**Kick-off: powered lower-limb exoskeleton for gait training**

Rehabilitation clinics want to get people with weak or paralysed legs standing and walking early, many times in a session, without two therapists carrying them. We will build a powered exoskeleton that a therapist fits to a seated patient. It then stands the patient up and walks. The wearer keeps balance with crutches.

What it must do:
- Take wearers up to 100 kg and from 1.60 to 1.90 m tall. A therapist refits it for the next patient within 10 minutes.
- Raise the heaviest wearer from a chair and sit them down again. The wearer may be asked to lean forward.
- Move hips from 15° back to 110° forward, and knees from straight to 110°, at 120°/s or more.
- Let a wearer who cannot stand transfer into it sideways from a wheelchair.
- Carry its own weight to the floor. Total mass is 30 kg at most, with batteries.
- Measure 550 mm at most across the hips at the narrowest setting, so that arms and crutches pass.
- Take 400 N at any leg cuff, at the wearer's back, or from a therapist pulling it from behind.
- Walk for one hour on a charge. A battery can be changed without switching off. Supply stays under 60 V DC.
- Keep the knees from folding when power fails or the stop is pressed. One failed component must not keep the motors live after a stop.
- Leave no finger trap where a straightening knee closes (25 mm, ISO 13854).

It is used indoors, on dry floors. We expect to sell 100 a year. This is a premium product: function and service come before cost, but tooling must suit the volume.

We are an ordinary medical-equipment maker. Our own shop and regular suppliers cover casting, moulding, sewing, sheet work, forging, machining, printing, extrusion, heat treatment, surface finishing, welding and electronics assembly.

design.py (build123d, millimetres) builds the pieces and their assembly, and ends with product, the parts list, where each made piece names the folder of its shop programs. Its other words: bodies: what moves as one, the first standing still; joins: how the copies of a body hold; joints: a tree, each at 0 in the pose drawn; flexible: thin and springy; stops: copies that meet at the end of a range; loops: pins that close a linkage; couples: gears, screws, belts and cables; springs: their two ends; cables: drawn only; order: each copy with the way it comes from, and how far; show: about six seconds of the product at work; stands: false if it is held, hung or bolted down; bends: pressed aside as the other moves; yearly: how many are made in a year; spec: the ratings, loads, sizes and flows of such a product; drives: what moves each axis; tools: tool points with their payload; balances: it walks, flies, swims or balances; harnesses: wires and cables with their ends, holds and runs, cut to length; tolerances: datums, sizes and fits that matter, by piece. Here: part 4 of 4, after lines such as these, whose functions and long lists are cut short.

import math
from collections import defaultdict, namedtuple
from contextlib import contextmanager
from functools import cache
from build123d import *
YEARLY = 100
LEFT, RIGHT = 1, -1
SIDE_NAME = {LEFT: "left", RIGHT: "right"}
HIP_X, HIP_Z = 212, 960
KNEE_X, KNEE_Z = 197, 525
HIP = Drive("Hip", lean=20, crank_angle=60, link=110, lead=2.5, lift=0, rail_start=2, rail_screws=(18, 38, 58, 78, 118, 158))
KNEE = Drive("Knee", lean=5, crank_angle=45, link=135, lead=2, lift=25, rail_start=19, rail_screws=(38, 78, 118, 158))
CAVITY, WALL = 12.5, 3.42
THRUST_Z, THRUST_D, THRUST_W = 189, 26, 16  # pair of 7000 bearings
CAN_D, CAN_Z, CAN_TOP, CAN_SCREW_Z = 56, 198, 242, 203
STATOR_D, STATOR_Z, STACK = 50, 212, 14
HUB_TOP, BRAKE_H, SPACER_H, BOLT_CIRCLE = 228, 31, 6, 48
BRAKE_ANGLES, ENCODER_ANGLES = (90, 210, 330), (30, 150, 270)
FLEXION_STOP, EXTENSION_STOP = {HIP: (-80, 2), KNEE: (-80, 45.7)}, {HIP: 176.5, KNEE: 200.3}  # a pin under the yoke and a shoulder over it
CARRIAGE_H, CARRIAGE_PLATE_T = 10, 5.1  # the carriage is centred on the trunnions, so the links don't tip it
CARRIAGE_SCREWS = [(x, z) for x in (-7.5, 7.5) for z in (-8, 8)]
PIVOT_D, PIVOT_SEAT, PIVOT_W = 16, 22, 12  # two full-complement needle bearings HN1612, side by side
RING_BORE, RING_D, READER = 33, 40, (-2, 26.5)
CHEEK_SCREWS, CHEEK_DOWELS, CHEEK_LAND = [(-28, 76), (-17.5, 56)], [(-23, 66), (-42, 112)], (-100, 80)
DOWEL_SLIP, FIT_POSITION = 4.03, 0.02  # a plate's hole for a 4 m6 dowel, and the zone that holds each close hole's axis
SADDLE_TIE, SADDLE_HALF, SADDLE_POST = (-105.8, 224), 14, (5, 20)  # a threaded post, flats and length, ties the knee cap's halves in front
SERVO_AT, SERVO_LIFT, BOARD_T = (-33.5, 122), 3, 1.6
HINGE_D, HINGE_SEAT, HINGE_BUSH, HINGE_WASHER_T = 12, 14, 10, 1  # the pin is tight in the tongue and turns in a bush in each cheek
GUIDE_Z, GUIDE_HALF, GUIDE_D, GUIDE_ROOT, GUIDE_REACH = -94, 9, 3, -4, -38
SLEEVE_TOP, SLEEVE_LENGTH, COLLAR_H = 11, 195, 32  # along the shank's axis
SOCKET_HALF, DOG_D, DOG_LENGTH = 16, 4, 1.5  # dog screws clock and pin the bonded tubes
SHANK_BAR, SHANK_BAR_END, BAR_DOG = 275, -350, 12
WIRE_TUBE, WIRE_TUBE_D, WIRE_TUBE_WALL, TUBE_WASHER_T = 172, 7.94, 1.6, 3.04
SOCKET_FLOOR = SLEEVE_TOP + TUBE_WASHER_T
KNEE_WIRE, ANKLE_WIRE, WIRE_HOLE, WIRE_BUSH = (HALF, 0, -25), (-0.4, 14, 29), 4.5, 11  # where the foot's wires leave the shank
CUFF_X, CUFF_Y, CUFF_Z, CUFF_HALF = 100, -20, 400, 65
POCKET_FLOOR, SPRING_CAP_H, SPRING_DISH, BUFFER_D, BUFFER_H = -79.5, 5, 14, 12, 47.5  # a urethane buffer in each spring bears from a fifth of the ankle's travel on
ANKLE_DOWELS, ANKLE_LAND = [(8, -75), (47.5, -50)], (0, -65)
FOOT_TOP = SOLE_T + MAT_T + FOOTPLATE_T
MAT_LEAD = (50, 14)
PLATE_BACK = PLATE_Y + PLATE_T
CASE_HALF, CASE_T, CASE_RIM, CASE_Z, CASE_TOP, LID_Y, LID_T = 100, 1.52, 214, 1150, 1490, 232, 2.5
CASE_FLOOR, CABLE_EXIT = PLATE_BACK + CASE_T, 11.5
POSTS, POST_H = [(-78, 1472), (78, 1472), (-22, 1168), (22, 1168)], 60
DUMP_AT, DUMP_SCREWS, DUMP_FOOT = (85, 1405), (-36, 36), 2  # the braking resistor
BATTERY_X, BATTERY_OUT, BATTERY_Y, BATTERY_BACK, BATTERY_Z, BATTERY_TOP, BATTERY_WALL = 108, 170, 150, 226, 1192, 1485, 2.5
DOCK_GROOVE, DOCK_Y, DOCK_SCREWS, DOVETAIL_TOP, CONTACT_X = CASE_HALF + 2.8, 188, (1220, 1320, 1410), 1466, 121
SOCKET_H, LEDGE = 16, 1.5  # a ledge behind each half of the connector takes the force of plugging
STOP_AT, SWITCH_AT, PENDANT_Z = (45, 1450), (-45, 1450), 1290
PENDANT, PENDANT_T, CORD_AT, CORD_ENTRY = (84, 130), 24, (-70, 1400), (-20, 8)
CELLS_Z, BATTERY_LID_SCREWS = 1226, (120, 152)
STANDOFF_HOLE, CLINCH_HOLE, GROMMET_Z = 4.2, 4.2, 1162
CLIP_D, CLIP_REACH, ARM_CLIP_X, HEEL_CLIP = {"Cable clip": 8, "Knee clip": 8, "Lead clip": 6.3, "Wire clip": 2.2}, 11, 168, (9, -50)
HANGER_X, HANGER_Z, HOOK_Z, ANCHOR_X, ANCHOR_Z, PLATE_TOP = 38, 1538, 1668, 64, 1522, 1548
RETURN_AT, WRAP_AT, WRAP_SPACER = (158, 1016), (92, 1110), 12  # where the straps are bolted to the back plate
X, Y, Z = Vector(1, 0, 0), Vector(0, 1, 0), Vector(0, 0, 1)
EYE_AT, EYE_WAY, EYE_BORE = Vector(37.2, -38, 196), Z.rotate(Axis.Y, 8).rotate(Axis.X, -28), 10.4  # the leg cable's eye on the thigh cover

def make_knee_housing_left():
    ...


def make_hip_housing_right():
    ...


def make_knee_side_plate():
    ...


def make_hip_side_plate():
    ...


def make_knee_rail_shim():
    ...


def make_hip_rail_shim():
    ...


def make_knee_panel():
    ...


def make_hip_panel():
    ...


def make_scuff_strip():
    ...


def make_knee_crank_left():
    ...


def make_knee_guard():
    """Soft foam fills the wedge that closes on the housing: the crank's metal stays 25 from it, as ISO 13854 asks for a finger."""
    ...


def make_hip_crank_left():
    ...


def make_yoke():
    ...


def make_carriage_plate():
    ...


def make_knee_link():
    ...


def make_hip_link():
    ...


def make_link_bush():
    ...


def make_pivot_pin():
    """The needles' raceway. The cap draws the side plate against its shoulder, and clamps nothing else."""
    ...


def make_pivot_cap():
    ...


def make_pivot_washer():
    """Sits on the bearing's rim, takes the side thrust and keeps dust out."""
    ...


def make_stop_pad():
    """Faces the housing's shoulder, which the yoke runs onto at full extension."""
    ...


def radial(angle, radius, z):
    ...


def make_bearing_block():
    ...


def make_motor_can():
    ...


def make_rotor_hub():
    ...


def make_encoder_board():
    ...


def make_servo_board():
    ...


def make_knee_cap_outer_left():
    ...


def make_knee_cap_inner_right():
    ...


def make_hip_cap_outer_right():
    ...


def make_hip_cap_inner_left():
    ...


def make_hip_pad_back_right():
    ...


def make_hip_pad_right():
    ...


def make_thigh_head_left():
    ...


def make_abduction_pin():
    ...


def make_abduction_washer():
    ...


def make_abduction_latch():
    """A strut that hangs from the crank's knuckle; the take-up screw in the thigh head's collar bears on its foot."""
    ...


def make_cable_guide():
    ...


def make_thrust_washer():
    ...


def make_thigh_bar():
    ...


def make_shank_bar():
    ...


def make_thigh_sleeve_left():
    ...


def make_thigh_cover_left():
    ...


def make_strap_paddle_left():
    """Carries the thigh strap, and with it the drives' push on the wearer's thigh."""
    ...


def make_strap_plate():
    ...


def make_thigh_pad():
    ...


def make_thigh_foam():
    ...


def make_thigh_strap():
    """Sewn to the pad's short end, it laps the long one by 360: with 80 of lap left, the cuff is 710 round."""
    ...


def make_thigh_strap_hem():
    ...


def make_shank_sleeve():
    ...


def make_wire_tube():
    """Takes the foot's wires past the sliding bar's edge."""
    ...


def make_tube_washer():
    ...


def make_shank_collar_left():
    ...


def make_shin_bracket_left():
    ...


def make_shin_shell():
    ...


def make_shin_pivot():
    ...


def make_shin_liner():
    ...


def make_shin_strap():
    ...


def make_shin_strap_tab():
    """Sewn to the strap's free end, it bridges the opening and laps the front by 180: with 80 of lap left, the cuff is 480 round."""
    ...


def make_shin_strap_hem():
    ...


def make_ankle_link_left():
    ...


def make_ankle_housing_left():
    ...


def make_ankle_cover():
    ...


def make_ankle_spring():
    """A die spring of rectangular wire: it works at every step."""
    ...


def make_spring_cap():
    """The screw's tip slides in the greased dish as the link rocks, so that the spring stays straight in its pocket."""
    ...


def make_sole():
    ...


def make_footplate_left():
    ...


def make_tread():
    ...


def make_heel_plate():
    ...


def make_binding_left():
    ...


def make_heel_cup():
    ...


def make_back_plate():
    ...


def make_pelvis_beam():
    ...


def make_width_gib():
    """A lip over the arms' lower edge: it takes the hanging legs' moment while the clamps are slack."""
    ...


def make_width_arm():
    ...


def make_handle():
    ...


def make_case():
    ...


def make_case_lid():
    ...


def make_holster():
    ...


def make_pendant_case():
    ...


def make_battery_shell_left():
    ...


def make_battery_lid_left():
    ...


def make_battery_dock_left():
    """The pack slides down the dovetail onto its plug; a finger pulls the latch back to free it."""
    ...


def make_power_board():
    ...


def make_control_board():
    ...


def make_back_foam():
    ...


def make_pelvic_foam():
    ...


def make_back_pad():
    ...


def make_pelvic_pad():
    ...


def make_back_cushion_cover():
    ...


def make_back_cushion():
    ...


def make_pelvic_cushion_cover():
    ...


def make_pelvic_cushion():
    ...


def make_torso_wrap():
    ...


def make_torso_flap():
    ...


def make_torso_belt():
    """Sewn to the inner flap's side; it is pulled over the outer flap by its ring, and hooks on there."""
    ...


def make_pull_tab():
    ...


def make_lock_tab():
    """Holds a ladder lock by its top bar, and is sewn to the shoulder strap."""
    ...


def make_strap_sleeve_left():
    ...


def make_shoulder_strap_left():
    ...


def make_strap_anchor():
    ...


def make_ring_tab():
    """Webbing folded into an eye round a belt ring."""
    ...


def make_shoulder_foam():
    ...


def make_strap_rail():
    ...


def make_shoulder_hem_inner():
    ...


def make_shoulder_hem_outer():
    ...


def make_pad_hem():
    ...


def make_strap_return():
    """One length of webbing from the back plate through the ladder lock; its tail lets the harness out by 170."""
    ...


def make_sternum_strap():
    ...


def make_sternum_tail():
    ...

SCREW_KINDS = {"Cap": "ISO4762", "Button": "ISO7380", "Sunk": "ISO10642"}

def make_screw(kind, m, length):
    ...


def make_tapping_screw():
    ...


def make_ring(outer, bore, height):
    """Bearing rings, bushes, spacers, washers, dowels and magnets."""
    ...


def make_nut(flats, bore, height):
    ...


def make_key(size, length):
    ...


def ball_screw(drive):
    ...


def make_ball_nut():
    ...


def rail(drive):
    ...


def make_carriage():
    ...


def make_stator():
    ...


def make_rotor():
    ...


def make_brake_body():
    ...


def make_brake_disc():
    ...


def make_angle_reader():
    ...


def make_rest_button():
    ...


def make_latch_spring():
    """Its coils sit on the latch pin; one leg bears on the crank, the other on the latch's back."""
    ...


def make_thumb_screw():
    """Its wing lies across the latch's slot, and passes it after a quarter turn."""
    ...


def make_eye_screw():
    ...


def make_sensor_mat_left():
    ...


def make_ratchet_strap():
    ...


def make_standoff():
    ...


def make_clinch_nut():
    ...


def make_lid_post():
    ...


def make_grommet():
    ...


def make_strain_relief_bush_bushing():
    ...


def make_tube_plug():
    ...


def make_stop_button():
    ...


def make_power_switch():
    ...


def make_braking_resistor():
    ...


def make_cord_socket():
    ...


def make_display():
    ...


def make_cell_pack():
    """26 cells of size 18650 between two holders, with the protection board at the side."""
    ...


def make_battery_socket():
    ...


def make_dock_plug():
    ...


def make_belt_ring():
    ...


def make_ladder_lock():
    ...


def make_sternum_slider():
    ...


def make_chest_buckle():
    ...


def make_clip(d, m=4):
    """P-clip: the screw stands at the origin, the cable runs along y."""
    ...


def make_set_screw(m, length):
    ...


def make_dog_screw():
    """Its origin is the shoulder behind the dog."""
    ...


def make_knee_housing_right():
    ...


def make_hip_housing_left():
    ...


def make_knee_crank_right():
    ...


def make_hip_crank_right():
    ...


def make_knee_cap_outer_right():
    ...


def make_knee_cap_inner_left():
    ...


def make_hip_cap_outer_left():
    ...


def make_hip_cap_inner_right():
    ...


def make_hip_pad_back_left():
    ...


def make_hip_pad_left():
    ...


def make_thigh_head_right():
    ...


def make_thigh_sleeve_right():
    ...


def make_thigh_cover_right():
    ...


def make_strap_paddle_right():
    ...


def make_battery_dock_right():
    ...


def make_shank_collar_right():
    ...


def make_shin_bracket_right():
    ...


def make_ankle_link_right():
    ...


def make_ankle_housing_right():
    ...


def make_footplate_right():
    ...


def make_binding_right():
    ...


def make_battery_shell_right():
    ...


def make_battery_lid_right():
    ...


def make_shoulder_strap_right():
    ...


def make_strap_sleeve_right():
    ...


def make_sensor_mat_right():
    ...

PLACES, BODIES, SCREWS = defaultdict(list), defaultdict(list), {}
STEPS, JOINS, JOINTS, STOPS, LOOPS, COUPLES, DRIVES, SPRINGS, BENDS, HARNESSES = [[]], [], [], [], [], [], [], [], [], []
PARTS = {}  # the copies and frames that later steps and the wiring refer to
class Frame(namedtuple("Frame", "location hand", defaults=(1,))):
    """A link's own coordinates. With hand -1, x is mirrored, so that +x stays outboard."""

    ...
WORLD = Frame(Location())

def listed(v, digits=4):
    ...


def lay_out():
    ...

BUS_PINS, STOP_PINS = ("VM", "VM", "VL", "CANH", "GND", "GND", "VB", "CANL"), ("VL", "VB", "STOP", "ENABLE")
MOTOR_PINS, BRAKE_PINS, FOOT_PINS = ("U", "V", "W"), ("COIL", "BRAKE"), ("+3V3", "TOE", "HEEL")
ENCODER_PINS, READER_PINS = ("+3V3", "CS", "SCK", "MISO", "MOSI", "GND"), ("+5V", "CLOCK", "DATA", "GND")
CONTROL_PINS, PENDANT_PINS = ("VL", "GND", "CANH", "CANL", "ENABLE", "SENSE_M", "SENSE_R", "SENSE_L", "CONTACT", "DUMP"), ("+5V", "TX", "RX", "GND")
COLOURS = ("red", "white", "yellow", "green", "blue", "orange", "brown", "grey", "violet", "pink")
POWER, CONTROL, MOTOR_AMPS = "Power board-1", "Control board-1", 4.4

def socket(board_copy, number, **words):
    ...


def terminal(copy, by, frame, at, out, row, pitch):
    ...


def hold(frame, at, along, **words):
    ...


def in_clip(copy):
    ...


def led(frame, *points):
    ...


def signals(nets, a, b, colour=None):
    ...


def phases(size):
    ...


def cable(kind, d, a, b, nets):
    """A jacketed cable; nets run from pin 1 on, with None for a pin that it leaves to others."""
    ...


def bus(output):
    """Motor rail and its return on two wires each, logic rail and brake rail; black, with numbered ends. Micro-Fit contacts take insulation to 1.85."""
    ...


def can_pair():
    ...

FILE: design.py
def supply(a, b, plus):
    return [[plus, a + ".1", b + ".1", "AWG16 silicone red", 10], ["GND", a + ".2", b + ".2", "AWG16 silicone black", 10]]


def harness(name, ends, runs, wires=(), after=None, **words):
    HARNESSES.append({"name": name, "after": after or PARTS["last clip"], "ends": ends, "runs": runs, "wires": list(wires), **words})


def covered(cover, *via):
    return {"via": list(via), "cover": cover}


def motor_leads(name):
    return terminal(PARTS[name, "stator"], "lead", PARTS[name, "axis"], (0, 35.5, STATOR_Z - 2.2) if "hip" in name else (0, 33.5, STATOR_Z - 4), Y - Z if "hip" in name else -Z, X, 2.4)


def reader_leads(name):
    return terminal(PARTS[name, "reader"], "lead", PARTS[name, "frame"], (3 - CAVITY, READER[0], READER[1] + 5.5), Z, X, 1)


def wire_battery(side, number):
    hand, wall = SIDE_NAME[side], Frame(Location(), side)
    harness(hand + " pack", {"cells": terminal(f"Cell pack-{number}", "lead", wall, (140.3, DOCK_Y, CELLS_Z + 1.3), -Z, Y, 7.2),
                             "socket": terminal(f"Battery socket-{number}", "solder", wall, (CONTACT_X, DOCK_Y, BATTERY_Z + SOCKET_H), Z, Y, 7.2)},
            [["cells", 75, *led(wall, (143, 174, 1213), (128, 168, 1213)), "socket"]], supply("cells", "socket", "PACK"), f"Cell pack-{number}")
    harness(hand + " supply", {"dock": terminal(f"Dock plug-{number}", "solder", wall, (CONTACT_X, DOCK_Y, BATTERY_Z - 9), -Z, Y, 7.2), "power": socket(POWER, number, keyed="alike, either fits")},
            [["dock", 146, *led(wall, (112, DOCK_Y, GROMMET_Z), (92, DOCK_Y, GROMMET_Z), (55, 170, 1168), (30, 162, 1173)), "post", 100, *led(wall, (22, 208, 1186), (26, 200, 1216)), "power"]],
            supply("dock", "power", "PACK_" + hand[0].upper()), holds={"post": hold(wall, (POSTS[3][0], 182, POSTS[3][1] + 6.5), Y, tie=f"Lid post-{5 - number}")})


def wire_hip(side, number):
    hand, wall = SIDE_NAME[side], Frame(Location(), side)
    name = hand + " hip"
    frame, servo = PARTS[name, "frame"], PARTS[name, "servo"]
    harness(name + " bus", {"power": socket(POWER, 2 + number, keyed="label"), "servo": socket(servo, 1, keyed="label")},
            [covered("twisted", "power", 110, *led(wall, (36, 186, 1342), (58, 180, 1354), (72, 160, 1338)), "servo")], bus(number), cables=can_pair())
    harness(name + " motor", {"motor": motor_leads(name), "encoder": socket(PARTS[name, "encoder"], 1), "phases": socket(servo, 2), "position": socket(servo, 3),
                              "jacket": hold(frame, (-8, -102.5, 226), -Z, by="strip", body=hand + " hip frame")},
            [["motor", 100, *led(frame, (0, -106, 195), (0, -107, 172)), "arm"],
             ["encoder", 32, *led(frame, (-3, -101, 244)), "jacket"], ["jacket", 115, *led(frame, (-7, -105.5, 192), (-5, -107, 172)), "arm"],
             covered("black braid", "arm", 215, *led(wall, (150, 190, 1060), (100, 185, 1075), (76, 155, 1125)), "case"),
             ["case", 45, "phases"], ["case", 55, "position"]],
            phases("AWG18 PTFE") + signals(ENCODER_PINS, "encoder", "jacket"), cables=[cable("6x0.08 screened robot cable", 3.6, "jacket", "position", ENCODER_PINS)],  # its screen joins GND at the servo board
            holds={"arm": in_clip(PARTS[hand, "arm clip"]), "case": in_clip(PARTS[hand, "case clips"][1])})


def wire_leg(side, number):
    """The braided cable slides in the guide and in the thigh cover's eye; its loop gives what hip and thigh length take."""
    hand, wall = SIDE_NAME[side], Frame(Location(), side)
    hip, knee, hip_servo = PARTS[hand + " hip", "frame"], PARTS[hand + " knee", "frame"], PARTS[hand + " hip", "servo"]
    down = [*led(wall, (190, 10, 1008), (198, -36, 975), (HIP_X - 2, -44, 920), (HIP_X, GUIDE_REACH, HIP_Z + GUIDE_Z), (231, -32, 790)),
            *led(knee, EYE_AT + EYE_WAY * 18, EYE_AT - EYE_WAY * 15, (34, -65, 148), (24, -90, 95), (22, -106, 35), (22, -94, -12), (22, -65, -26), (23, -40, -8))]
    harness(hand + " leg", {"power": socket(POWER, 4 + number, keyed="label"), "servo": socket(PARTS[hand + " knee", "servo"], 1, fitted_in_place=True),
                            "reader": reader_leads(hand + " hip"), "angle": socket(hip_servo, 5)},
            [covered("twisted", "power", 185, *led(wall, (36, 188, 1308), (48, 180, 1270), (48, 160, 1205)), "case"),
             ["angle", 190, *led(Frame(PLACES["Servo board"][number - 1]), (-13.6, -60, 10), (-13.6, -40, 19), (-13.6 * side, 50, 17)), "case"],
             covered("black braid", "case", 290, *led(wall, (52, 150, 1115), (90, 155, 1072), (150, 150, 1066), (184, 112, 1046)), "hip"),
             covered("black braid", "hip", 700, *down, "knee"),
             ["knee", 41, "servo"],
             ["reader", 60, *led(hip, (-11, 3, 41), (-18, -2, 50)), "hip"]],
            bus(2 + number) + signals(READER_PINS, "reader", "angle", "black"), cables=can_pair(), holds={"case": in_clip(PARTS[hand, "case clips"][0]), "hip": in_clip(PARTS[hand, "hip clip"]), "knee": in_clip(PARTS[hand, "knee clip"])})


def wire_knee(side):
    name = SIDE_NAME[side] + " knee"
    frame, servo = PARTS[name, "frame"], PARTS[name, "servo"]
    harness(name + " motor", {"motor": motor_leads(name), "phases": socket(servo, 2)}, [["motor", 70, *led(frame, (8, -34, 212), (21, -33, 200)), "phases"]], phases("AWG20 silicone"))
    harness(name + " encoder", {"encoder": socket(PARTS[name, "encoder"], 1), "servo": socket(servo, 3)},
            [["encoder", 150, *led(frame, (3, -35, 298), (11, -35, 250), (14, -35, 215), (23, -33, 200)), "servo"]], signals(ENCODER_PINS, "encoder", "servo"))
    harness(name + " brake", {"brake": terminal(PARTS[name, "brake"], "lead", PARTS[name, "axis"], (-10.5, 31.5, CAN_TOP + 14), -Z, X, 1.5), "servo": socket(servo, 4)},
            [["brake", 130, *led(frame, (-9 * side, -33, 235), (8, -31, 210), (22, -28, 200)), "servo"]], signals(BRAKE_PINS, "brake", "servo"))
    harness(name + " angle", {"reader": reader_leads(name), "servo": socket(servo, 5)},
            [["reader", 82 + 12 * side, *led(frame, (0, 0, 40), (13, 1, 43), (21, -10, 50)), "servo"]], signals(READER_PINS, "reader", "servo", "black"))


def wire_foot(side):
    """The sole's wires run up inside the shank's tubes, and their slack coils in the bar. They go in with the wire tube; sleeve and bar are slid over them, and the split bushes follow."""
    hand = SIDE_NAME[side]
    ankle, axis, knee = PARTS[hand, "ankle"], PARTS[hand, "shank axis"], Frame(Pos(side * KNEE_X, 0, KNEE_Z), side)
    coil = [radial(90 * k, 5, SHANK_BAR_END + 10 + 7 * k) for k in range(24)]
    sole = terminal(PARTS[hand, "mat"], "JST GH 3", PARTS[hand, "foot"], (*MAT_LEAD, FOOT_TOP + 3), Z, Y, 1.25)
    harness(hand + " foot", {"sole": {**sole, "fitted_in_place": True, "after": f"@{hand} foot"}, "servo": socket(PARTS[hand + " knee", "servo"], 6, fitted_in_place=True)},
            [["sole", 33, "heel", 104, *led(ankle, (-22, 20, 26), (-12, 24, 35), (-1, 21, 31)), "ankle", 284, *led(axis, *coil), "tube", 185, *led(axis, Z * SLEEVE_TOP),
              "knee", 114 - 5 * side, *led(knee, (22, -2, -18), (22, -12, 20)), "servo"]],
            signals(FOOT_PINS, "sole", "servo", "black"), f"@{hand} wire tube",
            holds={"heel": in_clip(PARTS[hand, "heel clip"]), "ankle": hold(ankle, Vector(ANKLE_WIRE) - Y * WIRE_BUSH / 2, Y, by=PARTS[hand, "ankle bush"]),
                   "tube": hold(axis, Z * (SOCKET_FLOOR - WIRE_TUBE + WIRE_BUSH / 2), Z, by=PARTS[hand, "tube bush"]),
                   "knee": hold(knee, Vector(KNEE_WIRE) - X * WIRE_BUSH / 2, X, by=PARTS[hand, "knee bush"])})


def wire_controls():
    harness("controller", {"power": socket(POWER, 9), "control": socket(CONTROL, 1)}, [["power", 80, [13, 175, 1378], "control"]], signals(CONTROL_PINS, "power", "control"))
    for name, (x, z), depth, number, nets in (("Stop button", STOP_AT, 40, 7, STOP_PINS), ("Power switch", SWITCH_AT, 26, 8, ("KEY", "VL"))):
        harness(name.lower(), {"switch": terminal(name + "-1", "solder", WORLD, (x, LID_Y - depth, z), -Y, X, 4), "power": socket(POWER, number)},
                [["switch", 170, [x, 175, z - 20], [x, 205, 1390], "power"]], [[net, f"switch.{pin}", f"power.{pin}", "AWG24 silicone " + COLOURS[pin - 1], 0.5] for pin, net in enumerate(nets, 1)])
    x, z = DUMP_AT
    harness("braking resistor", {"resistor": terminal("Braking resistor-1", "lead", WORLD, (x, CASE_FLOOR + 8, z - 30), -Z, X, 5), "power": socket(POWER, 10)},
            [["resistor", 95, [x - 20, 165, 1365], [30, 178, 1366], "power"]], [[net, f"resistor.{pin}", f"power.{pin}", "AWG22 PTFE white", 1] for pin, net in enumerate(("VM", "CHOP"), 1)])
    x, z = CORD_AT
    harness("cord socket", {"socket": terminal("Cord socket-1", "solder", WORLD, (x, LID_Y - 12, z), -Y, X, 2), "control": socket(CONTROL, 2)},
            [["socket", 135, [x, 185, z - 25], [x + 25, 172, z - 20], "control"]], signals(PENDANT_PINS, "socket", "control"))
    entry = PLACES["Cord bush"][0].position - Z
    harness("hand controller", {"plug": {"on": "Cord socket-1", "by": "push-pull 4", "at": [x, LID_Y + 3, z], "out": [0, 1, 0], "fitted_in_place": True},
                                "display": terminal("Display-1", "lead", WORLD, (entry.X, entry.Y, PENDANT_Z + 8), Z, X, 1.5)},
            [["plug", 700, [x - 5, 295, 1360], [x - 10, 285, 1130], [x + 15, 280, 1090], [x + 35, 275, 1140], [-25, 272, 1370], [-20, 252, 1392], "entry", 58, "display"]], after="@hand controller",
            holds={"entry": hold(WORLD, entry, Z, by="Cord bush-1")},
            cables=[cable("4x0.14 cable", 3.9, "plug", "display", PENDANT_PINS)])


def lay_wiring():
    for number, side in enumerate(SIDE_NAME, 1):
        wire_battery(side, number)
        wire_hip(side, number)
        wire_leg(side, number)
        wire_knee(side)
        wire_foot(side)
    wire_controls()


def copies(name, piece):
    shape = Part(piece.wrapped)
    return [place * shape for place in PLACES[name]]


lay_out()

if __name__ == "__main__":
    assembly = Compound(children=[
        *copies("Back plate", make_back_plate()),  # Back plate
        *copies("Pelvis beam", make_pelvis_beam()),  # Pelvis beam
        *copies("Width gib", make_width_gib()),  # Width gib
        *copies("Button screw M4x16", make_screw("Button", 4, 16)),  # Button screw M4x16
        *copies("Handle", make_handle()),  # Handle
        *copies("Sunk screw M6x16", make_screw("Sunk", 6, 16)),  # Sunk screw M6x16
        *copies("Case", make_case()),  # Case
        *copies("Board standoff", make_standoff()),  # Board standoff
        *copies("Clinch nut", make_clinch_nut()),  # Clinch nut
        *copies("Grommet", make_grommet()),  # Grommet
        *copies("Battery dock left", make_battery_dock_left()),  # Battery dock left
        *copies("Sunk screw M3x6", make_screw("Sunk", 3, 6)),  # Sunk screw M3x6
        *copies("Dock plug", make_dock_plug()),  # Dock plug
        *copies("Battery dock right", make_battery_dock_right()),  # Battery dock right
        *copies("Lid post", make_lid_post()),  # Lid post
        *copies("Saddle post", make_nut(SADDLE_POST[0], 3, SADDLE_POST[1])),  # Saddle post
        *copies("Power board", make_power_board()),  # Power board
        *copies("Control board", make_control_board()),  # Control board
        *copies("Braking resistor", make_braking_resistor()),  # Braking resistor
        *copies("Servo board", make_servo_board()),  # Servo board
        *copies("Button screw M3x6", make_screw("Button", 3, 6)),  # Button screw M3x6
        *copies("Width arm", make_width_arm()),  # Width arm
        *copies("Clamp washer", make_ring(16, 8.4, 1.6)),  # Clamp washer
        *copies("Cap screw M8x30", make_screw("Cap", 8, 30)),  # Cap screw M8x30
        *copies("Tab dowel", make_ring(5, 0, 16)),  # Tab dowel
        *copies("Hip housing left", make_hip_housing_left()),  # Hip housing left
        *copies("Stop pad", make_stop_pad()),  # Stop pad
        *copies("Angle reader", make_angle_reader()),  # Angle reader
        *copies("Sunk screw M3x8", make_screw("Sunk", 3, 8)),  # Sunk screw M3x8
        *copies("Hip rail", rail(HIP)),  # Hip rail
        *copies("Carriage", make_carriage()),  # Carriage
        *copies("Carriage plate", make_carriage_plate()),  # Carriage plate
        *copies("Yoke", make_yoke()),  # Yoke
        *copies("Sunk screw M4x12", make_screw("Sunk", 4, 12)),  # Sunk screw M4x12
        *copies("Sunk screw M4x8", make_screw("Sunk", 4, 8)),  # Sunk screw M4x8
        *copies("Hip link", make_hip_link()),  # Hip link
        *copies("Link bush", make_link_bush()),  # Link bush
        *copies("Crank pin", make_ring(8, 0, 24)),  # Crank pin
        *copies("Hip crank left", make_hip_crank_left()),  # Hip crank left
        *copies("Crank bush", make_ring(10, 8.07, 15)),  # Crank bush
        *copies("Pivot bearing", make_ring(PIVOT_SEAT, PIVOT_D + 0.03, PIVOT_W)),  # Pivot bearing
        *copies("Pivot washer", make_pivot_washer()),  # Pivot washer
        *copies("Angle ring", make_ring(RING_D, RING_BORE, 2.7)),  # Angle ring
        *copies("Hip rail shim", make_hip_rail_shim()),  # Hip rail shim
        *copies("Knee rail shim", make_knee_rail_shim()),  # Knee rail shim
        *copies("Plate dowel", make_ring(4, 0, 10)),  # Plate dowel
        *copies("Stop pin", make_ring(6, 0, 30)),  # Stop pin
        *copies("Hip side plate", make_hip_side_plate()),  # Hip side plate
        *copies("Button screw M4x10", make_screw("Button", 4, 10)),  # Button screw M4x10
        *copies("Hip panel", make_hip_panel()),  # Hip panel
        *copies("Button screw M3x10", make_screw("Button", 3, 10)),  # Button screw M3x10
        *copies("Pivot pin", make_pivot_pin()),  # Pivot pin
        *copies("Pivot cap", make_pivot_cap()),  # Pivot cap
        *copies("Hip ball screw", ball_screw(HIP)),  # Hip ball screw
        *copies("Hip ball nut", make_ball_nut()),  # Hip ball nut
        *copies("Thrust bearing outer", make_ring(THRUST_D, 16, THRUST_W)),  # Thrust bearing outer
        *copies("Thrust bearing inner", make_ring(15.6, 10, THRUST_W)),  # Thrust bearing inner
        *copies("Bearing block", make_bearing_block()),  # Bearing block
        *copies("Cap screw M4x16", make_screw("Cap", 4, 16)),  # Cap screw M4x16
        *copies("Hub key", make_key(3, 12)),  # Hub key
        *copies("Rotor hub", make_rotor_hub()),  # Rotor hub
        *copies("Lock nut", make_nut(16, 10, 5)),  # Lock nut
        *copies("Motor rotor", make_rotor()),  # Motor rotor
        *copies("Motor can", make_motor_can()),  # Motor can
        *copies("Motor stator", make_stator()),  # Motor stator
        *copies("Encoder magnet", make_ring(6, 0, 2.5)),  # Encoder magnet
        *copies("Encoder spacer", make_ring(6, 3.2, SPACER_H)),  # Encoder spacer
        *copies("Encoder board", make_encoder_board()),  # Encoder board
        *copies("Button screw M3x12", make_screw("Button", 3, 12)),  # Button screw M3x12
        *copies("Hip pad back left", make_hip_pad_back_left()),  # Hip pad back left
        *copies("Hip pad left", make_hip_pad_left()),  # Hip pad left
        *copies("Cable clip", make_clip(CLIP_D["Cable clip"])),  # Cable clip
        *copies("Button screw M4x8", make_screw("Button", 4, 8)),  # Button screw M4x8
        *copies("Cap screw M8x25", make_screw("Cap", 8, 25)),  # Cap screw M8x25
        *copies("Thigh head left", make_thigh_head_left()),  # Thigh head left
        *copies("Abduction bush", make_ring(HINGE_SEAT, HINGE_D + 0.05, HINGE_BUSH)),  # Abduction bush
        *copies("Abduction washer", make_abduction_washer()),  # Abduction washer
        *copies("Rest button", make_rest_button()),  # Rest button
        *copies("Stance screw", make_set_screw(8, 16)),  # Stance screw
        *copies("Take-up screw", make_set_screw(6, 20)),  # Take-up screw
        *copies("Latch spring", make_latch_spring()),  # Latch spring
        *copies("Cap screw M8x20", make_screw("Cap", 8, 20)),  # Cap screw M8x20
        *copies("Cable guide", make_cable_guide()),  # Cable guide
        *copies("Strap paddle left", make_strap_paddle_left()),  # Strap paddle left
        *copies("Cap screw M5x16", make_screw("Cap", 5, 16)),  # Cap screw M5x16
        *copies("Abduction pin", make_abduction_pin()),  # Abduction pin
        *copies("Abduction latch", make_abduction_latch()),  # Abduction latch
        *copies("Latch pin", make_ring(5, 0, 30)),  # Latch pin
        *copies("Thumb screw", make_thumb_screw()),  # Thumb screw
        *copies("Thrust washer", make_thrust_washer()),  # Thrust washer
        *copies("Thigh bar", make_thigh_bar()),  # Thigh bar
        *copies("Tube plug", make_tube_plug()),  # Tube plug
        *copies("Rotation pin", make_ring(5, 3, 24)),  # Rotation pin
        *copies("Cap screw M5x20", make_screw("Cap", 5, 20)),  # Cap screw M5x20
        *copies("Knee housing left", make_knee_housing_left()),  # Knee housing left
        *copies("Knee rail", rail(KNEE)),  # Knee rail
        *copies("Knee link", make_knee_link()),  # Knee link
        *copies("Knee crank left", make_knee_crank_left()),  # Knee crank left
        *copies("Knee side plate", make_knee_side_plate()),  # Knee side plate
        *copies("Knee panel", make_knee_panel()),  # Knee panel
        *copies("Knee ball screw", ball_screw(KNEE)),  # Knee ball screw
        *copies("Knee ball nut", make_ball_nut()),  # Knee ball nut
        *copies("Brake key", make_key(2, 8)),  # Brake key
        *copies("Brake body", make_brake_body()),  # Brake body
        *copies("Brake disc", make_brake_disc()),  # Brake disc
        *copies("Cap screw M3x35", make_screw("Cap", 3, 35)),  # Cap screw M3x35
        *copies("Scuff strip", make_scuff_strip()),  # Scuff strip
        *copies("Knee guard", make_knee_guard()),  # Knee guard
        *copies("Thigh sleeve left", make_thigh_sleeve_left()),  # Thigh sleeve left
        *copies("Servo spacer", make_ring(6, 3.2, SERVO_LIFT)),  # Servo spacer
        *copies("Button screw M3x8", make_screw("Button", 3, 8)),  # Button screw M3x8
        *copies("Cap screw M6x25", make_screw("Cap", 6, 25)),  # Cap screw M6x25
        *copies("Tube washer", make_tube_washer()),  # Tube washer
        *copies("Wire tube", make_wire_tube()),  # Wire tube
        *copies("Wire bush", make_ring(WIRE_HOLE + 0.2, 1.8, WIRE_BUSH)),  # Wire bush
        *copies("Shank sleeve", make_shank_sleeve()),  # Shank sleeve
        *copies("Shin bracket left", make_shin_bracket_left()),  # Shin bracket left
        *copies("Shin shell", make_shin_shell()),  # Shin shell
        *copies("Shin pivot", make_shin_pivot()),  # Shin pivot
        *copies("Shin liner", make_shin_liner()),  # Shin liner
        *copies("Shin strap", make_shin_strap()),  # Shin strap
        *copies("Shin strap tab", make_shin_strap_tab()),  # Shin strap tab
        *copies("Cap screw M6x40", make_screw("Cap", 6, 40)),  # Cap screw M6x40
        *copies("Shank collar left", make_shank_collar_left()),  # Shank collar left
        *copies("Footplate left", make_footplate_left()),  # Footplate left
        *copies("Binding left", make_binding_left()),  # Binding left
        *copies("Heel cup", make_heel_cup()),  # Heel cup
        *copies("Heel plate", make_heel_plate()),  # Heel plate
        *copies("Sunk screw M4x10", make_screw("Sunk", 4, 10)),  # Sunk screw M4x10
        *copies("Tread", make_tread()),  # Tread
        *copies("Ratchet strap", make_ratchet_strap()),  # Ratchet strap
        *copies("Ankle buffer", make_ring(BUFFER_D, 0, BUFFER_H)),  # Ankle buffer
        *copies("Ankle housing left", make_ankle_housing_left()),  # Ankle housing left
        *copies("Ankle spring", make_ankle_spring()),  # Ankle spring
        *copies("Spring cap", make_spring_cap()),  # Spring cap
        *copies("Ankle link left", make_ankle_link_left()),  # Ankle link left
        *copies("Eye screw", make_eye_screw()),  # Eye screw
        *copies("Spring screw", make_set_screw(8, 20)),  # Spring screw
        *copies("Ankle cover", make_ankle_cover()),  # Ankle cover
        *copies("Wire clip", make_clip(CLIP_D["Wire clip"])),  # Wire clip
        *copies("Dog screw", make_dog_screw()),  # Dog screw
        *copies("Sensor mat left", make_sensor_mat_left()),  # Sensor mat left
        *copies("Sole", make_sole()),  # Sole
        *copies("Shank bar", make_shank_bar()),  # Shank bar
        *copies("Hip housing right", make_hip_housing_right()),  # Hip housing right
        *copies("Hip crank right", make_hip_crank_right()),  # Hip crank right
        *copies("Hip pad back right", make_hip_pad_back_right()),  # Hip pad back right
        *copies("Hip pad right", make_hip_pad_right()),  # Hip pad right
        *copies("Thigh head right", make_thigh_head_right()),  # Thigh head right
        *copies("Strap paddle right", make_strap_paddle_right()),  # Strap paddle right
        *copies("Knee housing right", make_knee_housing_right()),  # Knee housing right
        *copies("Knee crank right", make_knee_crank_right()),  # Knee crank right
        *copies("Thigh sleeve right", make_thigh_sleeve_right()),  # Thigh sleeve right
        *copies("Shin bracket right", make_shin_bracket_right()),  # Shin bracket right
        *copies("Shank collar right", make_shank_collar_right()),  # Shank collar right
        *copies("Footplate right", make_footplate_right()),  # Footplate right
        *copies("Binding right", make_binding_right()),  # Binding right
        *copies("Ankle housing right", make_ankle_housing_right()),  # Ankle housing right
        *copies("Ankle link right", make_ankle_link_right()),  # Ankle link right
        *copies("Sensor mat right", make_sensor_mat_right()),  # Sensor mat right
        *copies("Lead clip", make_clip(CLIP_D["Lead clip"])),  # Lead clip
        *copies("Knee clip", make_clip(CLIP_D["Knee clip"], 3)),  # Knee clip
        *copies("Hip cap inner left", make_hip_cap_inner_left()),  # Hip cap inner left
        *copies("Hip cap outer left", make_hip_cap_outer_left()),  # Hip cap outer left
        *copies("Tapping screw", make_tapping_screw()),  # Tapping screw
        *copies("Knee cap inner left", make_knee_cap_inner_left()),  # Knee cap inner left
        *copies("Knee cap outer left", make_knee_cap_outer_left()),  # Knee cap outer left
        *copies("Thigh cover left", make_thigh_cover_left()),  # Thigh cover left
        *copies("Hip cap inner right", make_hip_cap_inner_right()),  # Hip cap inner right
        *copies("Hip cap outer right", make_hip_cap_outer_right()),  # Hip cap outer right
        *copies("Knee cap inner right", make_knee_cap_inner_right()),  # Knee cap inner right
        *copies("Knee cap outer right", make_knee_cap_outer_right()),  # Knee cap outer right
        *copies("Thigh cover right", make_thigh_cover_right()),  # Thigh cover right
        *copies("Case lid", make_case_lid()),  # Case lid
        *copies("Holster", make_holster()),  # Holster
        *copies("Stop button", make_stop_button()),  # Stop button
        *copies("Stop button nut", make_ring(29, 22, 6)),  # Stop button nut
        *copies("Power switch", make_power_switch()),  # Power switch
        *copies("Power switch nut", make_nut(19, 16, 3)),  # Power switch nut
        *copies("Cord socket", make_cord_socket()),  # Cord socket
        *copies("Cord socket nut", make_nut(14, 12, 2.5)),  # Cord socket nut
        *copies("Cap screw M4x10", make_screw("Cap", 4, 10)),  # Cap screw M4x10
        *copies("Pendant case", make_pendant_case()),  # Pendant case
        *copies("Cord bush", make_strain_relief_bush_bushing()),  # Cord bush
        *copies("Display", make_display()),  # Display
        *copies("Battery shell left", make_battery_shell_left()),  # Battery shell left
        *copies("Cell pack", make_cell_pack()),  # Cell pack
        *copies("Battery socket", make_battery_socket()),  # Battery socket
        *copies("Battery lid left", make_battery_lid_left()),  # Battery lid left
        *copies("Battery shell right", make_battery_shell_right()),  # Battery shell right
        *copies("Battery lid right", make_battery_lid_right()),  # Battery lid right
        *copies("Back foam", make_back_foam()),  # Back foam
        *copies("Back pad", make_back_pad()),  # Back pad
        *copies("Back cushion", make_back_cushion()),  # Back cushion
        *copies("Back cushion cover", make_back_cushion_cover()),  # Back cushion cover
        *copies("Pelvic foam", make_pelvic_foam()),  # Pelvic foam
        *copies("Pelvic pad", make_pelvic_pad()),  # Pelvic pad
        *copies("Pelvic cushion", make_pelvic_cushion()),  # Pelvic cushion
        *copies("Pelvic cushion cover", make_pelvic_cushion_cover()),  # Pelvic cushion cover
        *copies("Torso wrap", make_torso_wrap()),  # Torso wrap
        *copies("Torso flap", make_torso_flap()),  # Torso flap
        *copies("Pull tab", make_pull_tab()),  # Pull tab
        *copies("Wrap spacer", make_ring(8, 4.3, WRAP_SPACER)),  # Wrap spacer
        *copies("Strap plate", make_strap_plate()),  # Strap plate
        *copies("Sunk screw M4x20", make_screw("Sunk", 4, 20)),  # Sunk screw M4x20
        *copies("Torso belt", make_torso_belt()),  # Torso belt
        *copies("Belt ring", make_belt_ring()),  # Belt ring
        *copies("Ring tab", make_ring_tab()),  # Ring tab
        *copies("Strap return", make_strap_return()),  # Strap return
        *copies("Shoulder strap left", make_shoulder_strap_left()),  # Shoulder strap left
        *copies("Shoulder foam", make_shoulder_foam()),  # Shoulder foam
        *copies("Strap anchor", make_strap_anchor()),  # Strap anchor
        *copies("Strap rail", make_strap_rail()),  # Strap rail
        *copies("Lock tab", make_lock_tab()),  # Lock tab
        *copies("Strap sleeve left", make_strap_sleeve_left()),  # Strap sleeve left
        *copies("Strap sleeve right", make_strap_sleeve_right()),  # Strap sleeve right
        *copies("Sternum slider", make_sternum_slider()),  # Sternum slider
        *copies("Ladder lock", make_ladder_lock()),  # Ladder lock
        *copies("Sternum strap", make_sternum_strap()),  # Sternum strap
        *copies("Thigh pad", make_thigh_pad()),  # Thigh pad
        *copies("Thigh strap", make_thigh_strap()),  # Thigh strap
        *copies("Shin strap hem", make_shin_strap_hem()),  # Shin strap hem
        *copies("Thigh strap hem", make_thigh_strap_hem()),  # Thigh strap hem
        *copies("Shoulder hem inner", make_shoulder_hem_inner()),  # Shoulder hem inner
        *copies("Shoulder hem outer", make_shoulder_hem_outer()),  # Shoulder hem outer
        *copies("Pad hem", make_pad_hem()),  # Pad hem
        *copies("Thigh foam", make_thigh_foam()),  # Thigh foam
        *copies("Shoulder strap right", make_shoulder_strap_right()),  # Shoulder strap right
        *copies("Chest buckle", make_chest_buckle()),  # Chest buckle
        *copies("Sternum tail", make_sternum_tail()),  # Sternum tail
    ])

STRONG_ALLOY, ALLOY = "aluminium 7075-T6", "aluminium 6061-T6"
ANODISED, PAINTED, SHELL, GREY_SHELL, CLOTH, WEBBING = "#202023 anodised", "black paint", "#26262a plastic", "#45444a plastic", "#29292c fabric", "#18181a fabric"


def made(name, material, finish):
    return {name: {"folder": name.lower().replace(" ", "_"), "material": material, "finish": finish}}


def pair(name, material, finish):
    return {**made(name + " left", material, finish), **made(name + " right", material, finish)}


def thread(male, d, pitch, start, end):
    return {"male": male, "d": d, "pitch": pitch, "from": listed(start), "to": listed(end)}


def unit(name, material, finish, grams, *threads):
    return {"bought": name, "material": material, "finish": finish, "grams": grams, **({"threads": list(threads)} if threads else {})}


def close_holes(face, holes):
    """Holes that are reamed in one set-up, each by a point on its axis. The datums are the face that seats, and the first two holes."""
    return {"general": "ISO 2768-mK", "datums": [listed(p) for p in (face, *holes[:2])], "features": [{"at": listed(p), "size": "H7", "position": FIT_POSITION} for p in holes]}


def dowelled(case, plate, drawn, land, dowels, pins=()):
    """Tolerances of a pair of housings and the plate that fits either. Dowels stand in the land that the plate lies on; the pivot and other pins in the far wall."""
    wall = CAVITY + WALL / 2
    found = {plate: close_holes((CAVITY, *land), [(wall, *p) for p in [(0, 0), *dowels, *pins]])}
    for side, hand in SIDE_NAME.items():
        way = side * drawn
        found[f"{case} {hand}"] = close_holes((way * CAVITY, *land), [(-way * wall, 0, 0), *[(way * (CAVITY - WALL), *p) for p in dowels], *[(-way * wall, *p) for p in pins]])
    return found


def stride(swing, stance):
    """One step: the leg lifts, reaches forward and lands, while the other pushes back."""
    poses = [(10, 55, 0, 4, 6, 0), (32, 35, -4, -6, 4, -4), (22, 4, 0, -14, 12, -8)]
    names = [f"{leg} {axis}" for leg in (swing, stance) for axis in ("hip", "knee", "ankle")]
    return [{"move": dict(zip(names, pose)), "seconds": 0.6} for pose in poses]


def both_legs(hip, knee):
    return {"move": {f"{leg} {axis}": angle for leg in SIDE_NAME.values() for axis, angle in (("hip", hip), ("knee", knee), ("ankle", 0))}, "seconds": 1.5}


product = {
    "name": "Powered lower-limb exoskeleton",
    "yearly": YEARLY,
    "pieces": {
        **pair("Knee housing", STRONG_ALLOY, ANODISED),
        **pair("Hip housing", STRONG_ALLOY, ANODISED),
        **pair("Knee crank", STRONG_ALLOY, ANODISED),
        **pair("Hip crank", STRONG_ALLOY, ANODISED),
        **pair("Knee cap outer", "PA12", SHELL),
        **pair("Knee cap inner", "PA12", SHELL),
        **pair("Hip cap outer", "PA12", SHELL),
        **pair("Hip cap inner", "PA12", SHELL),
        **pair("Hip pad back", "PA12", SHELL),
        **pair("Hip pad", "foam", CLOTH),
        **pair("Thigh head", STRONG_ALLOY, ANODISED),
        **pair("Thigh sleeve", STRONG_ALLOY, ANODISED),
        **pair("Thigh cover", "PA12", SHELL),
        **pair("Strap paddle", STRONG_ALLOY, ANODISED),
        **pair("Battery dock", "PA12", SHELL),
        **pair("Shank collar", STRONG_ALLOY, ANODISED),
        **pair("Shin bracket", "aluminium A356", PAINTED),  # heat-treated to T6
        **pair("Ankle link", STRONG_ALLOY, ANODISED),
        **pair("Ankle housing", STRONG_ALLOY, ANODISED),
        **pair("Footplate", STRONG_ALLOY, ANODISED),
        **pair("Binding", "leather", "#3a3a40 leather"),
        **pair("Battery shell", "PA12", GREY_SHELL),
        **pair("Battery lid", "PA12", GREY_SHELL),
        **pair("Shoulder strap", "fabric", CLOTH),
        **pair("Strap sleeve", "fabric", WEBBING),
        **made("Knee side plate", STRONG_ALLOY, ANODISED),
        **made("Hip side plate", STRONG_ALLOY, ANODISED),
        **made("Knee panel", "ABS", "#38383c plastic"),
        **made("Hip panel", "ABS", "#38383c plastic"),
        **made("Scuff strip", "PC", SHELL),
        **made("Yoke", STRONG_ALLOY, "anodised aluminium"),
        **made("Carriage plate", STRONG_ALLOY, "anodised aluminium"),
        **made("Knee link", "stainless steel 304", "stainless steel"),
        **made("Hip link", "stainless steel 304", "stainless steel"),
        **made("Link bush", "phosphor bronze", "bronze"),
        **made("Pivot pin", "case-hardening steel 16MnCr5", "blackened steel"),
        **made("Pivot cap", "alloy steel 42CrMo4", "blackened steel"),
        **made("Pivot washer", "acetal (POM)", "black plastic"),
        **made("Hip rail shim", "stainless steel 304", "stainless steel"),
        **made("Knee rail shim", "stainless steel 304", "stainless steel"),
        **made("Knee guard", "foam", "#202023 rubber"),
        **made("Abduction pin", "alloy steel 42CrMo4", "blackened steel"),
        **made("Abduction washer", "acetal (POM)", "black plastic"),

        **made("Stop pad", "rubber", "black rubber"),  # urethane, 90 Shore A
        **made("Bearing block", ALLOY, "aluminium"),
        **made("Motor can", ALLOY, ANODISED),
        **made("Rotor hub", "stainless steel 303", "stainless steel"),
        **made("Encoder board", "FR4", "green plastic"),
        **made("Servo board", "FR4", "green plastic"),
        **made("Abduction latch", STRONG_ALLOY, ANODISED),
        **made("Cable guide", "stainless steel 304", "stainless steel"),
        **made("Thrust washer", "acetal (POM)", "white plastic"),
        **made("Thigh bar", STRONG_ALLOY, ANODISED),
        **made("Shank bar", STRONG_ALLOY, ANODISED),
        **made("Thigh pad", "fabric", CLOTH),
        **made("Thigh strap", "fabric", WEBBING),
        **made("Shank sleeve", STRONG_ALLOY, ANODISED),
        **made("Shin shell", "aluminium 5052-H32", ANODISED),
        **made("Shin pivot", ALLOY, ANODISED),
        **made("Shin liner", "fabric", WEBBING),
        **made("Shin strap", "fabric", WEBBING),
        **made("Shin strap tab", "fabric", CLOTH),
        **made("Ankle cover", STRONG_ALLOY, ANODISED),
        **made("Spring cap", "phosphor bronze", "bronze"),
        **made("Sole", "rubber", "#1f5fd0 rubber"),
        **made("Tread", "rubber", "black rubber"),
        **made("Heel plate", ALLOY, "dark grey anodised aluminium"),
        **made("Heel cup", "PA12", SHELL),
        **made("Back plate", STRONG_ALLOY, ANODISED),
        **made("Pelvis beam", ALLOY, ANODISED),
        **made("Width arm", STRONG_ALLOY, ANODISED),
        **made("Width gib", "acetal (POM)", "black plastic"),
        **made("Handle", ALLOY, ANODISED),
        **made("Case", "aluminium 5052-H32", PAINTED),
        **made("Case lid", "PC-ABS V0", SHELL),
        **made("Holster", "PA12", SHELL),
        **made("Pendant case", "PA12", GREY_SHELL),
        **made("Strap plate", ALLOY, ANODISED),
        **made("Wire tube", "PC", "black plastic"),
        **made("Tube washer", ALLOY, "anodised aluminium"),
        **made("Power board", "FR4", "green plastic"),
        **made("Control board", "FR4", "green plastic"),
        **made("Back pad", "fabric", WEBBING),
        **made("Pelvic pad", "fabric", WEBBING),
        **made("Back cushion cover", "fabric", CLOTH),
        **made("Back cushion", "foam", "grey foam"),
        **made("Pelvic cushion cover", "fabric", CLOTH),
        **made("Pelvic cushion", "foam", "grey foam"),
        **made("Torso wrap", "fabric", CLOTH),
        **made("Torso flap", "fabric", CLOTH),
        **made("Pull tab", "fabric", WEBBING),
        **made("Torso belt", "fabric", WEBBING),
        **made("Strap anchor", "fabric", WEBBING),
        **made("Strap rail", "fabric", "#1f5fd0 fabric"),
        **made("Lock tab", "fabric", WEBBING),
        **made("Strap return", "fabric", WEBBING),
        **made("Sternum strap", "fabric", WEBBING),
        **made("Sternum tail", "fabric", WEBBING),
        **made("Ring tab", "fabric", WEBBING),
        **made("Shin strap hem", "fabric", WEBBING),
        **made("Thigh strap hem", "fabric", CLOTH),
        **made("Shoulder hem inner", "fabric", WEBBING),
        **made("Shoulder hem outer", "fabric", WEBBING),
        **made("Pad hem", "fabric", CLOTH),
        **made("Back foam", "foam", WEBBING),
        **made("Pelvic foam", "foam", WEBBING),
        **made("Shoulder foam", "foam", WEBBING),
        **made("Thigh foam", "foam", WEBBING),
        "Hip ball screw": unit("ball screw and nut 12 x 2.5, 213 long, ends machined, 4 kN", "bearing steel", "bright steel", 165, thread(True, 10, 1, (0, 0, HUB_TOP - 1), (0, 0, HUB_TOP + 7))),
        "Hip ball nut": unit("ball screw and nut 12 x 2.5, 213 long, ends machined, 4 kN", "bearing steel", "grey steel", 48, thread(True, 18, 1, (0, 0, 0), (0, 0, -7))),
        "Knee ball screw": unit("ball screw and nut 12 x 2, 244 long, ends machined, 4 kN", "bearing steel", "bright steel", 177, thread(True, 10, 1, (0, 0, HUB_TOP - 1), (0, 0, HUB_TOP + 7))),
        "Knee ball nut": unit("ball screw and nut 12 x 2, 244 long, ends machined, 4 kN", "bearing steel", "grey steel", 48, thread(True, 18, 1, (0, 0, 0), (0, 0, -7))),
        "Crank pin": unit("hardened dowel pin 8 m6 x 24, steel, ISO 8734", "hardened steel", "ground steel", 9.5),
        "Stop pin": unit("hardened dowel pin 6 m6 x 30, steel, ISO 8734", "hardened steel", "ground steel", 6.7),
        "Latch pin": unit("hardened dowel pin 5 m6 x 30, steel, ISO 8734", "hardened steel", "ground steel", 4.6),
        "Tab dowel": unit("hardened dowel pin 5 m6 x 16, steel, ISO 8734", "hardened steel", "ground steel", 2.5),
        "Plate dowel": unit("hardened dowel pin 4 m6 x 10, steel, ISO 8734", "hardened steel", "ground steel", 1.0),
        "Wire bush": unit("split rubber cable bush for a 4.5 hole, bore 1.8", "rubber", "black rubber", 0.1),
        "Cord bush": unit("strain relief bushing, hole 8 x 7.3, round cord 3.8", "pa6", "black plastic", 0.54),
        "Wrap spacer": unit("spacer sleeve 8 x 4.3 x 12", "aluminium", "aluminium", 1.2),
        "Knee clip": unit("P-clip 8 for M3, nylon", "nylon", "black plastic", 1),
        "Hip rail": unit("profile rail and carriage miniature 9, long, tapped from below, 2.55 kN", "bearing steel", "ground steel", 65, *[thread(False, 3, 0.5, (0, 0, z), (0, 5, z)) for z in HIP.rail_screws]),
        "Knee rail": unit("profile rail and carriage miniature 9, long, tapped from below, 2.55 kN", "bearing steel", "ground steel", 58, *[thread(False, 3, 0.5, (0, 0, z), (0, 5, z)) for z in KNEE.rail_screws]),
        "Carriage": unit("profile rail and carriage miniature 9, long, tapped from below, 2.55 kN", "bearing steel", "ground steel", 26, *[thread(False, 3, 0.5, (x, CARRIAGE_H, z), (x, CARRIAGE_H - 3, z)) for x, z in CARRIAGE_SCREWS]),
        "Motor stator": unit("frameless torque motor 50 x 14, bore 26, 0.42 N m, 48 V, side lead-out", "laminated silicon steel and copper", "copper", 114),
        "Motor rotor": unit("frameless torque motor 50 x 14, bore 26, 0.42 N m, 48 V, side lead-out", "steel ring with neodymium magnets", "nickel", 49),
        "Brake body": unit("spring-applied brake 1.5 N m, 48 V 9 W, bore 8, 56 x 31, flange", "mild steel S235", "zinc steel", 335, *[thread(False, 3, 0.5, radial(a, BOLT_CIRCLE / 2, BRAKE_H), radial(a, BOLT_CIRCLE / 2, BRAKE_H - 6)) for a in ENCODER_ANGLES]),
        "Brake disc": unit("spring-applied brake 1.5 N m, 48 V 9 W, bore 8, 56 x 31, flange", "steel hub, aluminium disc with linings", "black plastic", 25),
        "Thrust bearing outer": unit("matched pair of angular contact ball bearings 7000, 10 x 26 x 16", "bearing steel", "steel", 28),
        "Thrust bearing inner": unit("matched pair of angular contact ball bearings 7000, 10 x 26 x 16", "bearing steel", "steel", 12),
        "Pivot bearing": unit("drawn cup needle roller bearing HN1612, full complement, 16 x 22 x 12, static 20 kN", "bearing steel", "steel", 14),
        "Crank bush": unit("wrapped composite bush 8 x 10 x 15", "steel, bronze and PTFE", "grey steel", 3),
        "Abduction bush": unit("wrapped composite bush 12 x 14 x 10", "steel, bronze and PTFE", "grey steel", 4),
        "Angle ring": unit("magnetic code ring 40, bore 33, for an absolute encoder", "steel and ferrite", "grey steel", 8),
        "Angle reader": unit("absolute magnetic encoder reader 5 V", "plastic", "black plastic", 3, thread(False, 3, 0.5, (0, 0, 0), (0, 0, 5.5))),
        "Encoder magnet": unit("diametric magnet 6 x 2.5", "neodymium", "nickel", 0.5),
        "Encoder spacer": unit("spacer sleeve 6 x 3.2 x 6", "aluminium", "aluminium", 0.3),
        "Servo spacer": unit("spacer sleeve 6 x 3.2 x 3", "aluminium", "aluminium", 0.2),
        "Hub key": unit("parallel key 3 x 3 x 12, DIN 6885", "steel C45", "steel", 0.8),
        "Brake key": unit("parallel key 2 x 2 x 8, DIN 6885", "steel C45", "steel", 0.2),
        "Lock nut": {"bought": "ISO4035 M10x1"},
        "Rotation pin": unit("slotted spring pin ISO 8752 5 x 24, heavy duty", "spring steel", "blackened steel", 2.3),
        "Clamp washer": {"bought": "ISO7089 M8"},
        "Spring screw": unit("set screw with flat point M8 x 20, ISO 4026, locking patch", "alloy steel", "blackened steel", 5.5, thread(True, 8, 1.25, (0, 0, 0), (0, 0, -20))),
        "Stance screw": {"bought": "ISO4026 M8x16"},
        "Take-up screw": {"bought": "ISO4026 M6x20"},
        "Dog screw": unit("set screw with short dog point M6 x 6, ISO 4028", "alloy steel", "blackened steel", 0.8, thread(True, 6, 1, (0, 0, 6 - DOG_LENGTH), (0, 0, 0))),
        "Tapping screw": {"bought": "TAPPING 2.9x9.5", "finish": "blackened steel"},
        "Board standoff": {"bought": "STANDOFF M3x8"},
        "Clinch nut": {"bought": "CLINCH M3"},
        "Rest button": unit("hardened rest button 10 x 2, shank 4", "hardened steel", "ground steel", 1.7),
        "Latch spring": {**unit("torsion spring, wire 0.7, outside 7, 4 coils, wound 20 degrees past where it sits", "stainless spring steel 301", "stainless steel", 0.3), "flexible": True},
        "Ankle spring": unit("die spring ISO 10243 25 x 64, extra heavy, 161 N/mm, ground ends", "spring steel", "blackened steel", 90),
        "Ankle buffer": unit("urethane spring rod 12 x 47.5, 90 Shore A", "rubber", "black rubber", 6.3),
        "Braking resistor": unit("aluminium-clad braking resistor 22 ohm 40 W, with leads", "aluminium", "aluminium", 35),
        "Thumb screw": unit("wing thumb screw M4 x 8, with collar, wing 18 x 3, locking patch", "stainless steel", "stainless steel", 6, thread(True, 4, 0.7, (0, 0, 0), (0, 0, -8))),
        "Eye screw": unit("eye screw M8 x 25, locking patch", "stainless steel", "chrome", 40, thread(True, 8, 1.25, (0, 0, 25), (0, 0, 0))),
        "Lid post": unit("hexagon standoff M4 x 60, male and female", "aluminium", "aluminium", 7, thread(True, 4, 0.7, (0, 0, 0), (0, 0, -7.5)), thread(False, 4, 0.7, (0, 0, POST_H), (0, 0, POST_H - 10))),
        "Saddle post": unit("hexagon standoff M3 x 20, 5 across flats, tapped through", "aluminium", "aluminium", 0.8, thread(False, 3, 0.5, (0, 0, 0), (0, 0, SADDLE_POST[1]))),
        "Tube plug": unit("ribbed tube plug for a 13 bore", "LDPE", "black plastic", 1),
        "Grommet": unit("rubber grommet for a 14 hole, bore 10", "rubber", "black rubber", 1),
        "Cable clip": unit("P-clip 8, nylon", "nylon", "black plastic", 1),
        "Lead clip": unit("P-clip 6.3, nylon", "nylon", "black plastic", 1),
        "Wire clip": unit("P-clip 2.2, nylon", "nylon", "black plastic", 0.5),
        "Sensor mat left": unit("force sensor mat, toe and heel zones, left", "PET", "black plastic", 40),
        "Sensor mat right": unit("force sensor mat, toe and heel zones, right", "PET", "black plastic", 40),
        "Ratchet strap": unit("ladder strap 20 with ratchet buckle", "nylon", "#1c1c1f plastic", 28),
        "Stop button": unit("emergency stop button 22 mm, 30 mm head, short body, 2 NC, 60 V 1 A", "plastic", "red plastic", 30, thread(True, 22, 1.5, (0, 0, 0), (0, 0, -14))),
        "Stop button nut": unit("fixing ring nut M22 x 1.5", "nylon", "black plastic", 2, thread(False, 22, 1.5, (0, 0, 0), (0, 0, 6))),
        "Power switch": unit("latching push switch 16 mm, 60 V 2 A", "stainless steel", "stainless steel", 15, thread(True, 16, 1, (0, 0, 0), (0, 0, -14))),
        "Power switch nut": unit("panel nut M16 x 1", "brass", "nickel", 3, thread(False, 16, 1, (0, 0, 0), (0, 0, 3))),
        "Cord socket": unit("push-pull panel socket, 4 poles, M12", "brass", "nickel", 10, thread(True, 12, 1, (0, 0, 0), (0, 0, -12))),
        "Cord socket nut": unit("panel nut M12 x 1", "brass", "nickel", 1, thread(False, 12, 1, (0, 0, 0), (0, 0, 2.5))),
        "Display": unit("touch display module 4.3 inch, serial, 5 V 1.2 W", "glass", "#101820 plastic", 95),
        "Cell pack": unit("lithium-ion battery pack 13S2P 18650, 48 V 5 Ah 30 A, with protection board and thermistor", "lithium cells", "#3a8f5a plastic", 1300),
        "Battery socket": unit("XT60 panel socket, 30 A", "nylon", "yellow plastic", 4),
        "Dock plug": unit("XT60 panel plug, 30 A", "nylon", "yellow plastic", 4),
        "Belt ring": unit("welded strap ring 38 x 3", "stainless steel", "stainless steel", 7),
        "Ladder lock": unit("ladder lock buckle 25 mm", "acetal", "#38383c plastic", 5),
        "Sternum slider": unit("sternum strap slider 20 mm", "acetal", "#38383c plastic", 2),
        "Chest buckle": unit("side-release chest buckle 20 mm", "acetal", "#38383c plastic", 8),
        **{name: {"bought": f"{SCREW_KINDS[kind]} M{m}x{length}", "finish": "stainless steel" if m == 3 else "blackened steel"} for name, (kind, m, length) in SCREWS.items()},
    },
    "tolerances": {**dowelled("Hip housing", "Hip side plate", RIGHT, CHEEK_LAND, CHEEK_DOWELS[::-1], [FLEXION_STOP[HIP]]),
                   **dowelled("Knee housing", "Knee side plate", LEFT, CHEEK_LAND, CHEEK_DOWELS[::-1], [FLEXION_STOP[KNEE]]),
                   **dowelled("Ankle housing", "Ankle cover", LEFT, ANKLE_LAND, ANKLE_DOWELS)},
    "bodies": dict(BODIES),
    "joins": JOINS,
    "joints": JOINTS,
    "stops": STOPS,
    "loops": LOOPS,
    "couples": COUPLES,
    "drives": DRIVES,  # rising from a chair and lifting a straight leg ask more than the rated torque, for seconds
    # A wearer of 100 kg: trunk, head and arms at the back pad, and each thigh, shank and foot where it is strapped in
    "tools": [{"on": "Back plate-1", "at": [0, 0, 1250], "payload_kg": 68},
              *[{"on": copy, "at": [side * CUFF_X, y, z], "payload_kg": kg} for number, (side, hand) in enumerate(SIDE_NAME.items(), 1)
                for copy, y, z, kg in ((f"Strap paddle {hand}-1", 0, 775, 10), (f"Shin shell-{number}", 0, 345, 4.5), (f"Footplate {hand}-1", -60, 50, 1.5))]],
    "springs": SPRINGS,
    "bends": BENDS,
    # Rails
    #   VBAT  48 V (39 to 54.6), 10 A, 30 A peak: two 13S2P packs, each through its dock plug, harness "supply", a 15 A fuse and Schottky diodes, so neither feeds the other or an empty dock
    #   VM    48 V for the motors: VBAT through a relay, then three MOSFETs with a precharge resistor; each has its own contact of the stop button and its own controller output; 10 A fuse a drive
    #   VB    48 V, 0.4 A for the knee brakes and the relay's coil: VL through the stop button's first contact, with no capacitor and no tie to VM; 0.5 A fuse a brake
    #   VL    48 V, 0.3 A for logic: VBAT through a 1.5 A fuse and the power switch; each board steps it down to 12 V (gates), 5 V and 3.3 V
    # Loads and inputs
    #   hip motor (4.4 A, 12.5 A peak) and its encoder board: J2 and J3 of a servo board in the backpack, harness "hip motor"
    #   hip joint encoder: J5 of that board, in harness "leg", which also takes VM, VL, VB and CAN to the knee's servo board, where the bus is terminated
    #   knee motor (4.4 A, 12.5 A peak), encoder board, brake (0.19 A), joint encoder: J2 to J5 of the servo board under the thigh cover, a harness each
    #   toe and heel sensors: J6 of the knee's board, harness "foot"
    #   stop button and power switch: J7 and J8 of the power board; braking resistor (2.6 A in pulses, above 56 V): its J10
    #   inertial sensor: on the control board; hand controller (5 V, 0.25 A): its J2, harnesses "cord socket" and "hand controller"
    "harnesses": HARNESSES,
    "cables": [{"d": 4, "finish": "black fabric", "through": [["torso", [-HANGER_X, PLATE_BACK, HANGER_Z], [0.27, 0.15, 1]], ["torso", [-5, PLATE_BACK + 4, HOOK_Z - 6], [0.27, 0, 1]],
                                                              ["torso", [5, PLATE_BACK + 4, HOOK_Z - 6], [0.27, 0, -1]], ["torso", [HANGER_X, PLATE_BACK, HANGER_Z], [0.27, -0.15, -1]]]}],  # hanging loop
    "order": STEPS[0],
    "show": [*stride("left", "right"), *stride("right", "left"), both_legs(90, 90), both_legs(0, 0)],
    "balances": True,  # it walks, and the wearer keeps the balance with crutches
    "stands": False,
    "spec": {"grams": 27000, "volts": 48, "run_hours": 1,  # loads: the drives' peak, a wearer of 100 kg who sinks into the cuffs, and the therapist's pull
             "loads": [{"joint": "left hip", "newton_metres": 141}, {"joint": "left knee", "newton_metres": 177},
                       {"on": "Shin pivot-1", "newtons": 400, "way": [0, -1, 0]}, {"on": "Strap paddle left-1", "newtons": 400, "way": [0, 1, 0]},
                       {"on": "Ankle housing left-1", "newtons": 600, "way": [0, 0, 1]}, {"on": "Handle-1", "newtons": 400, "way": [0, 1, 0]}]},
}
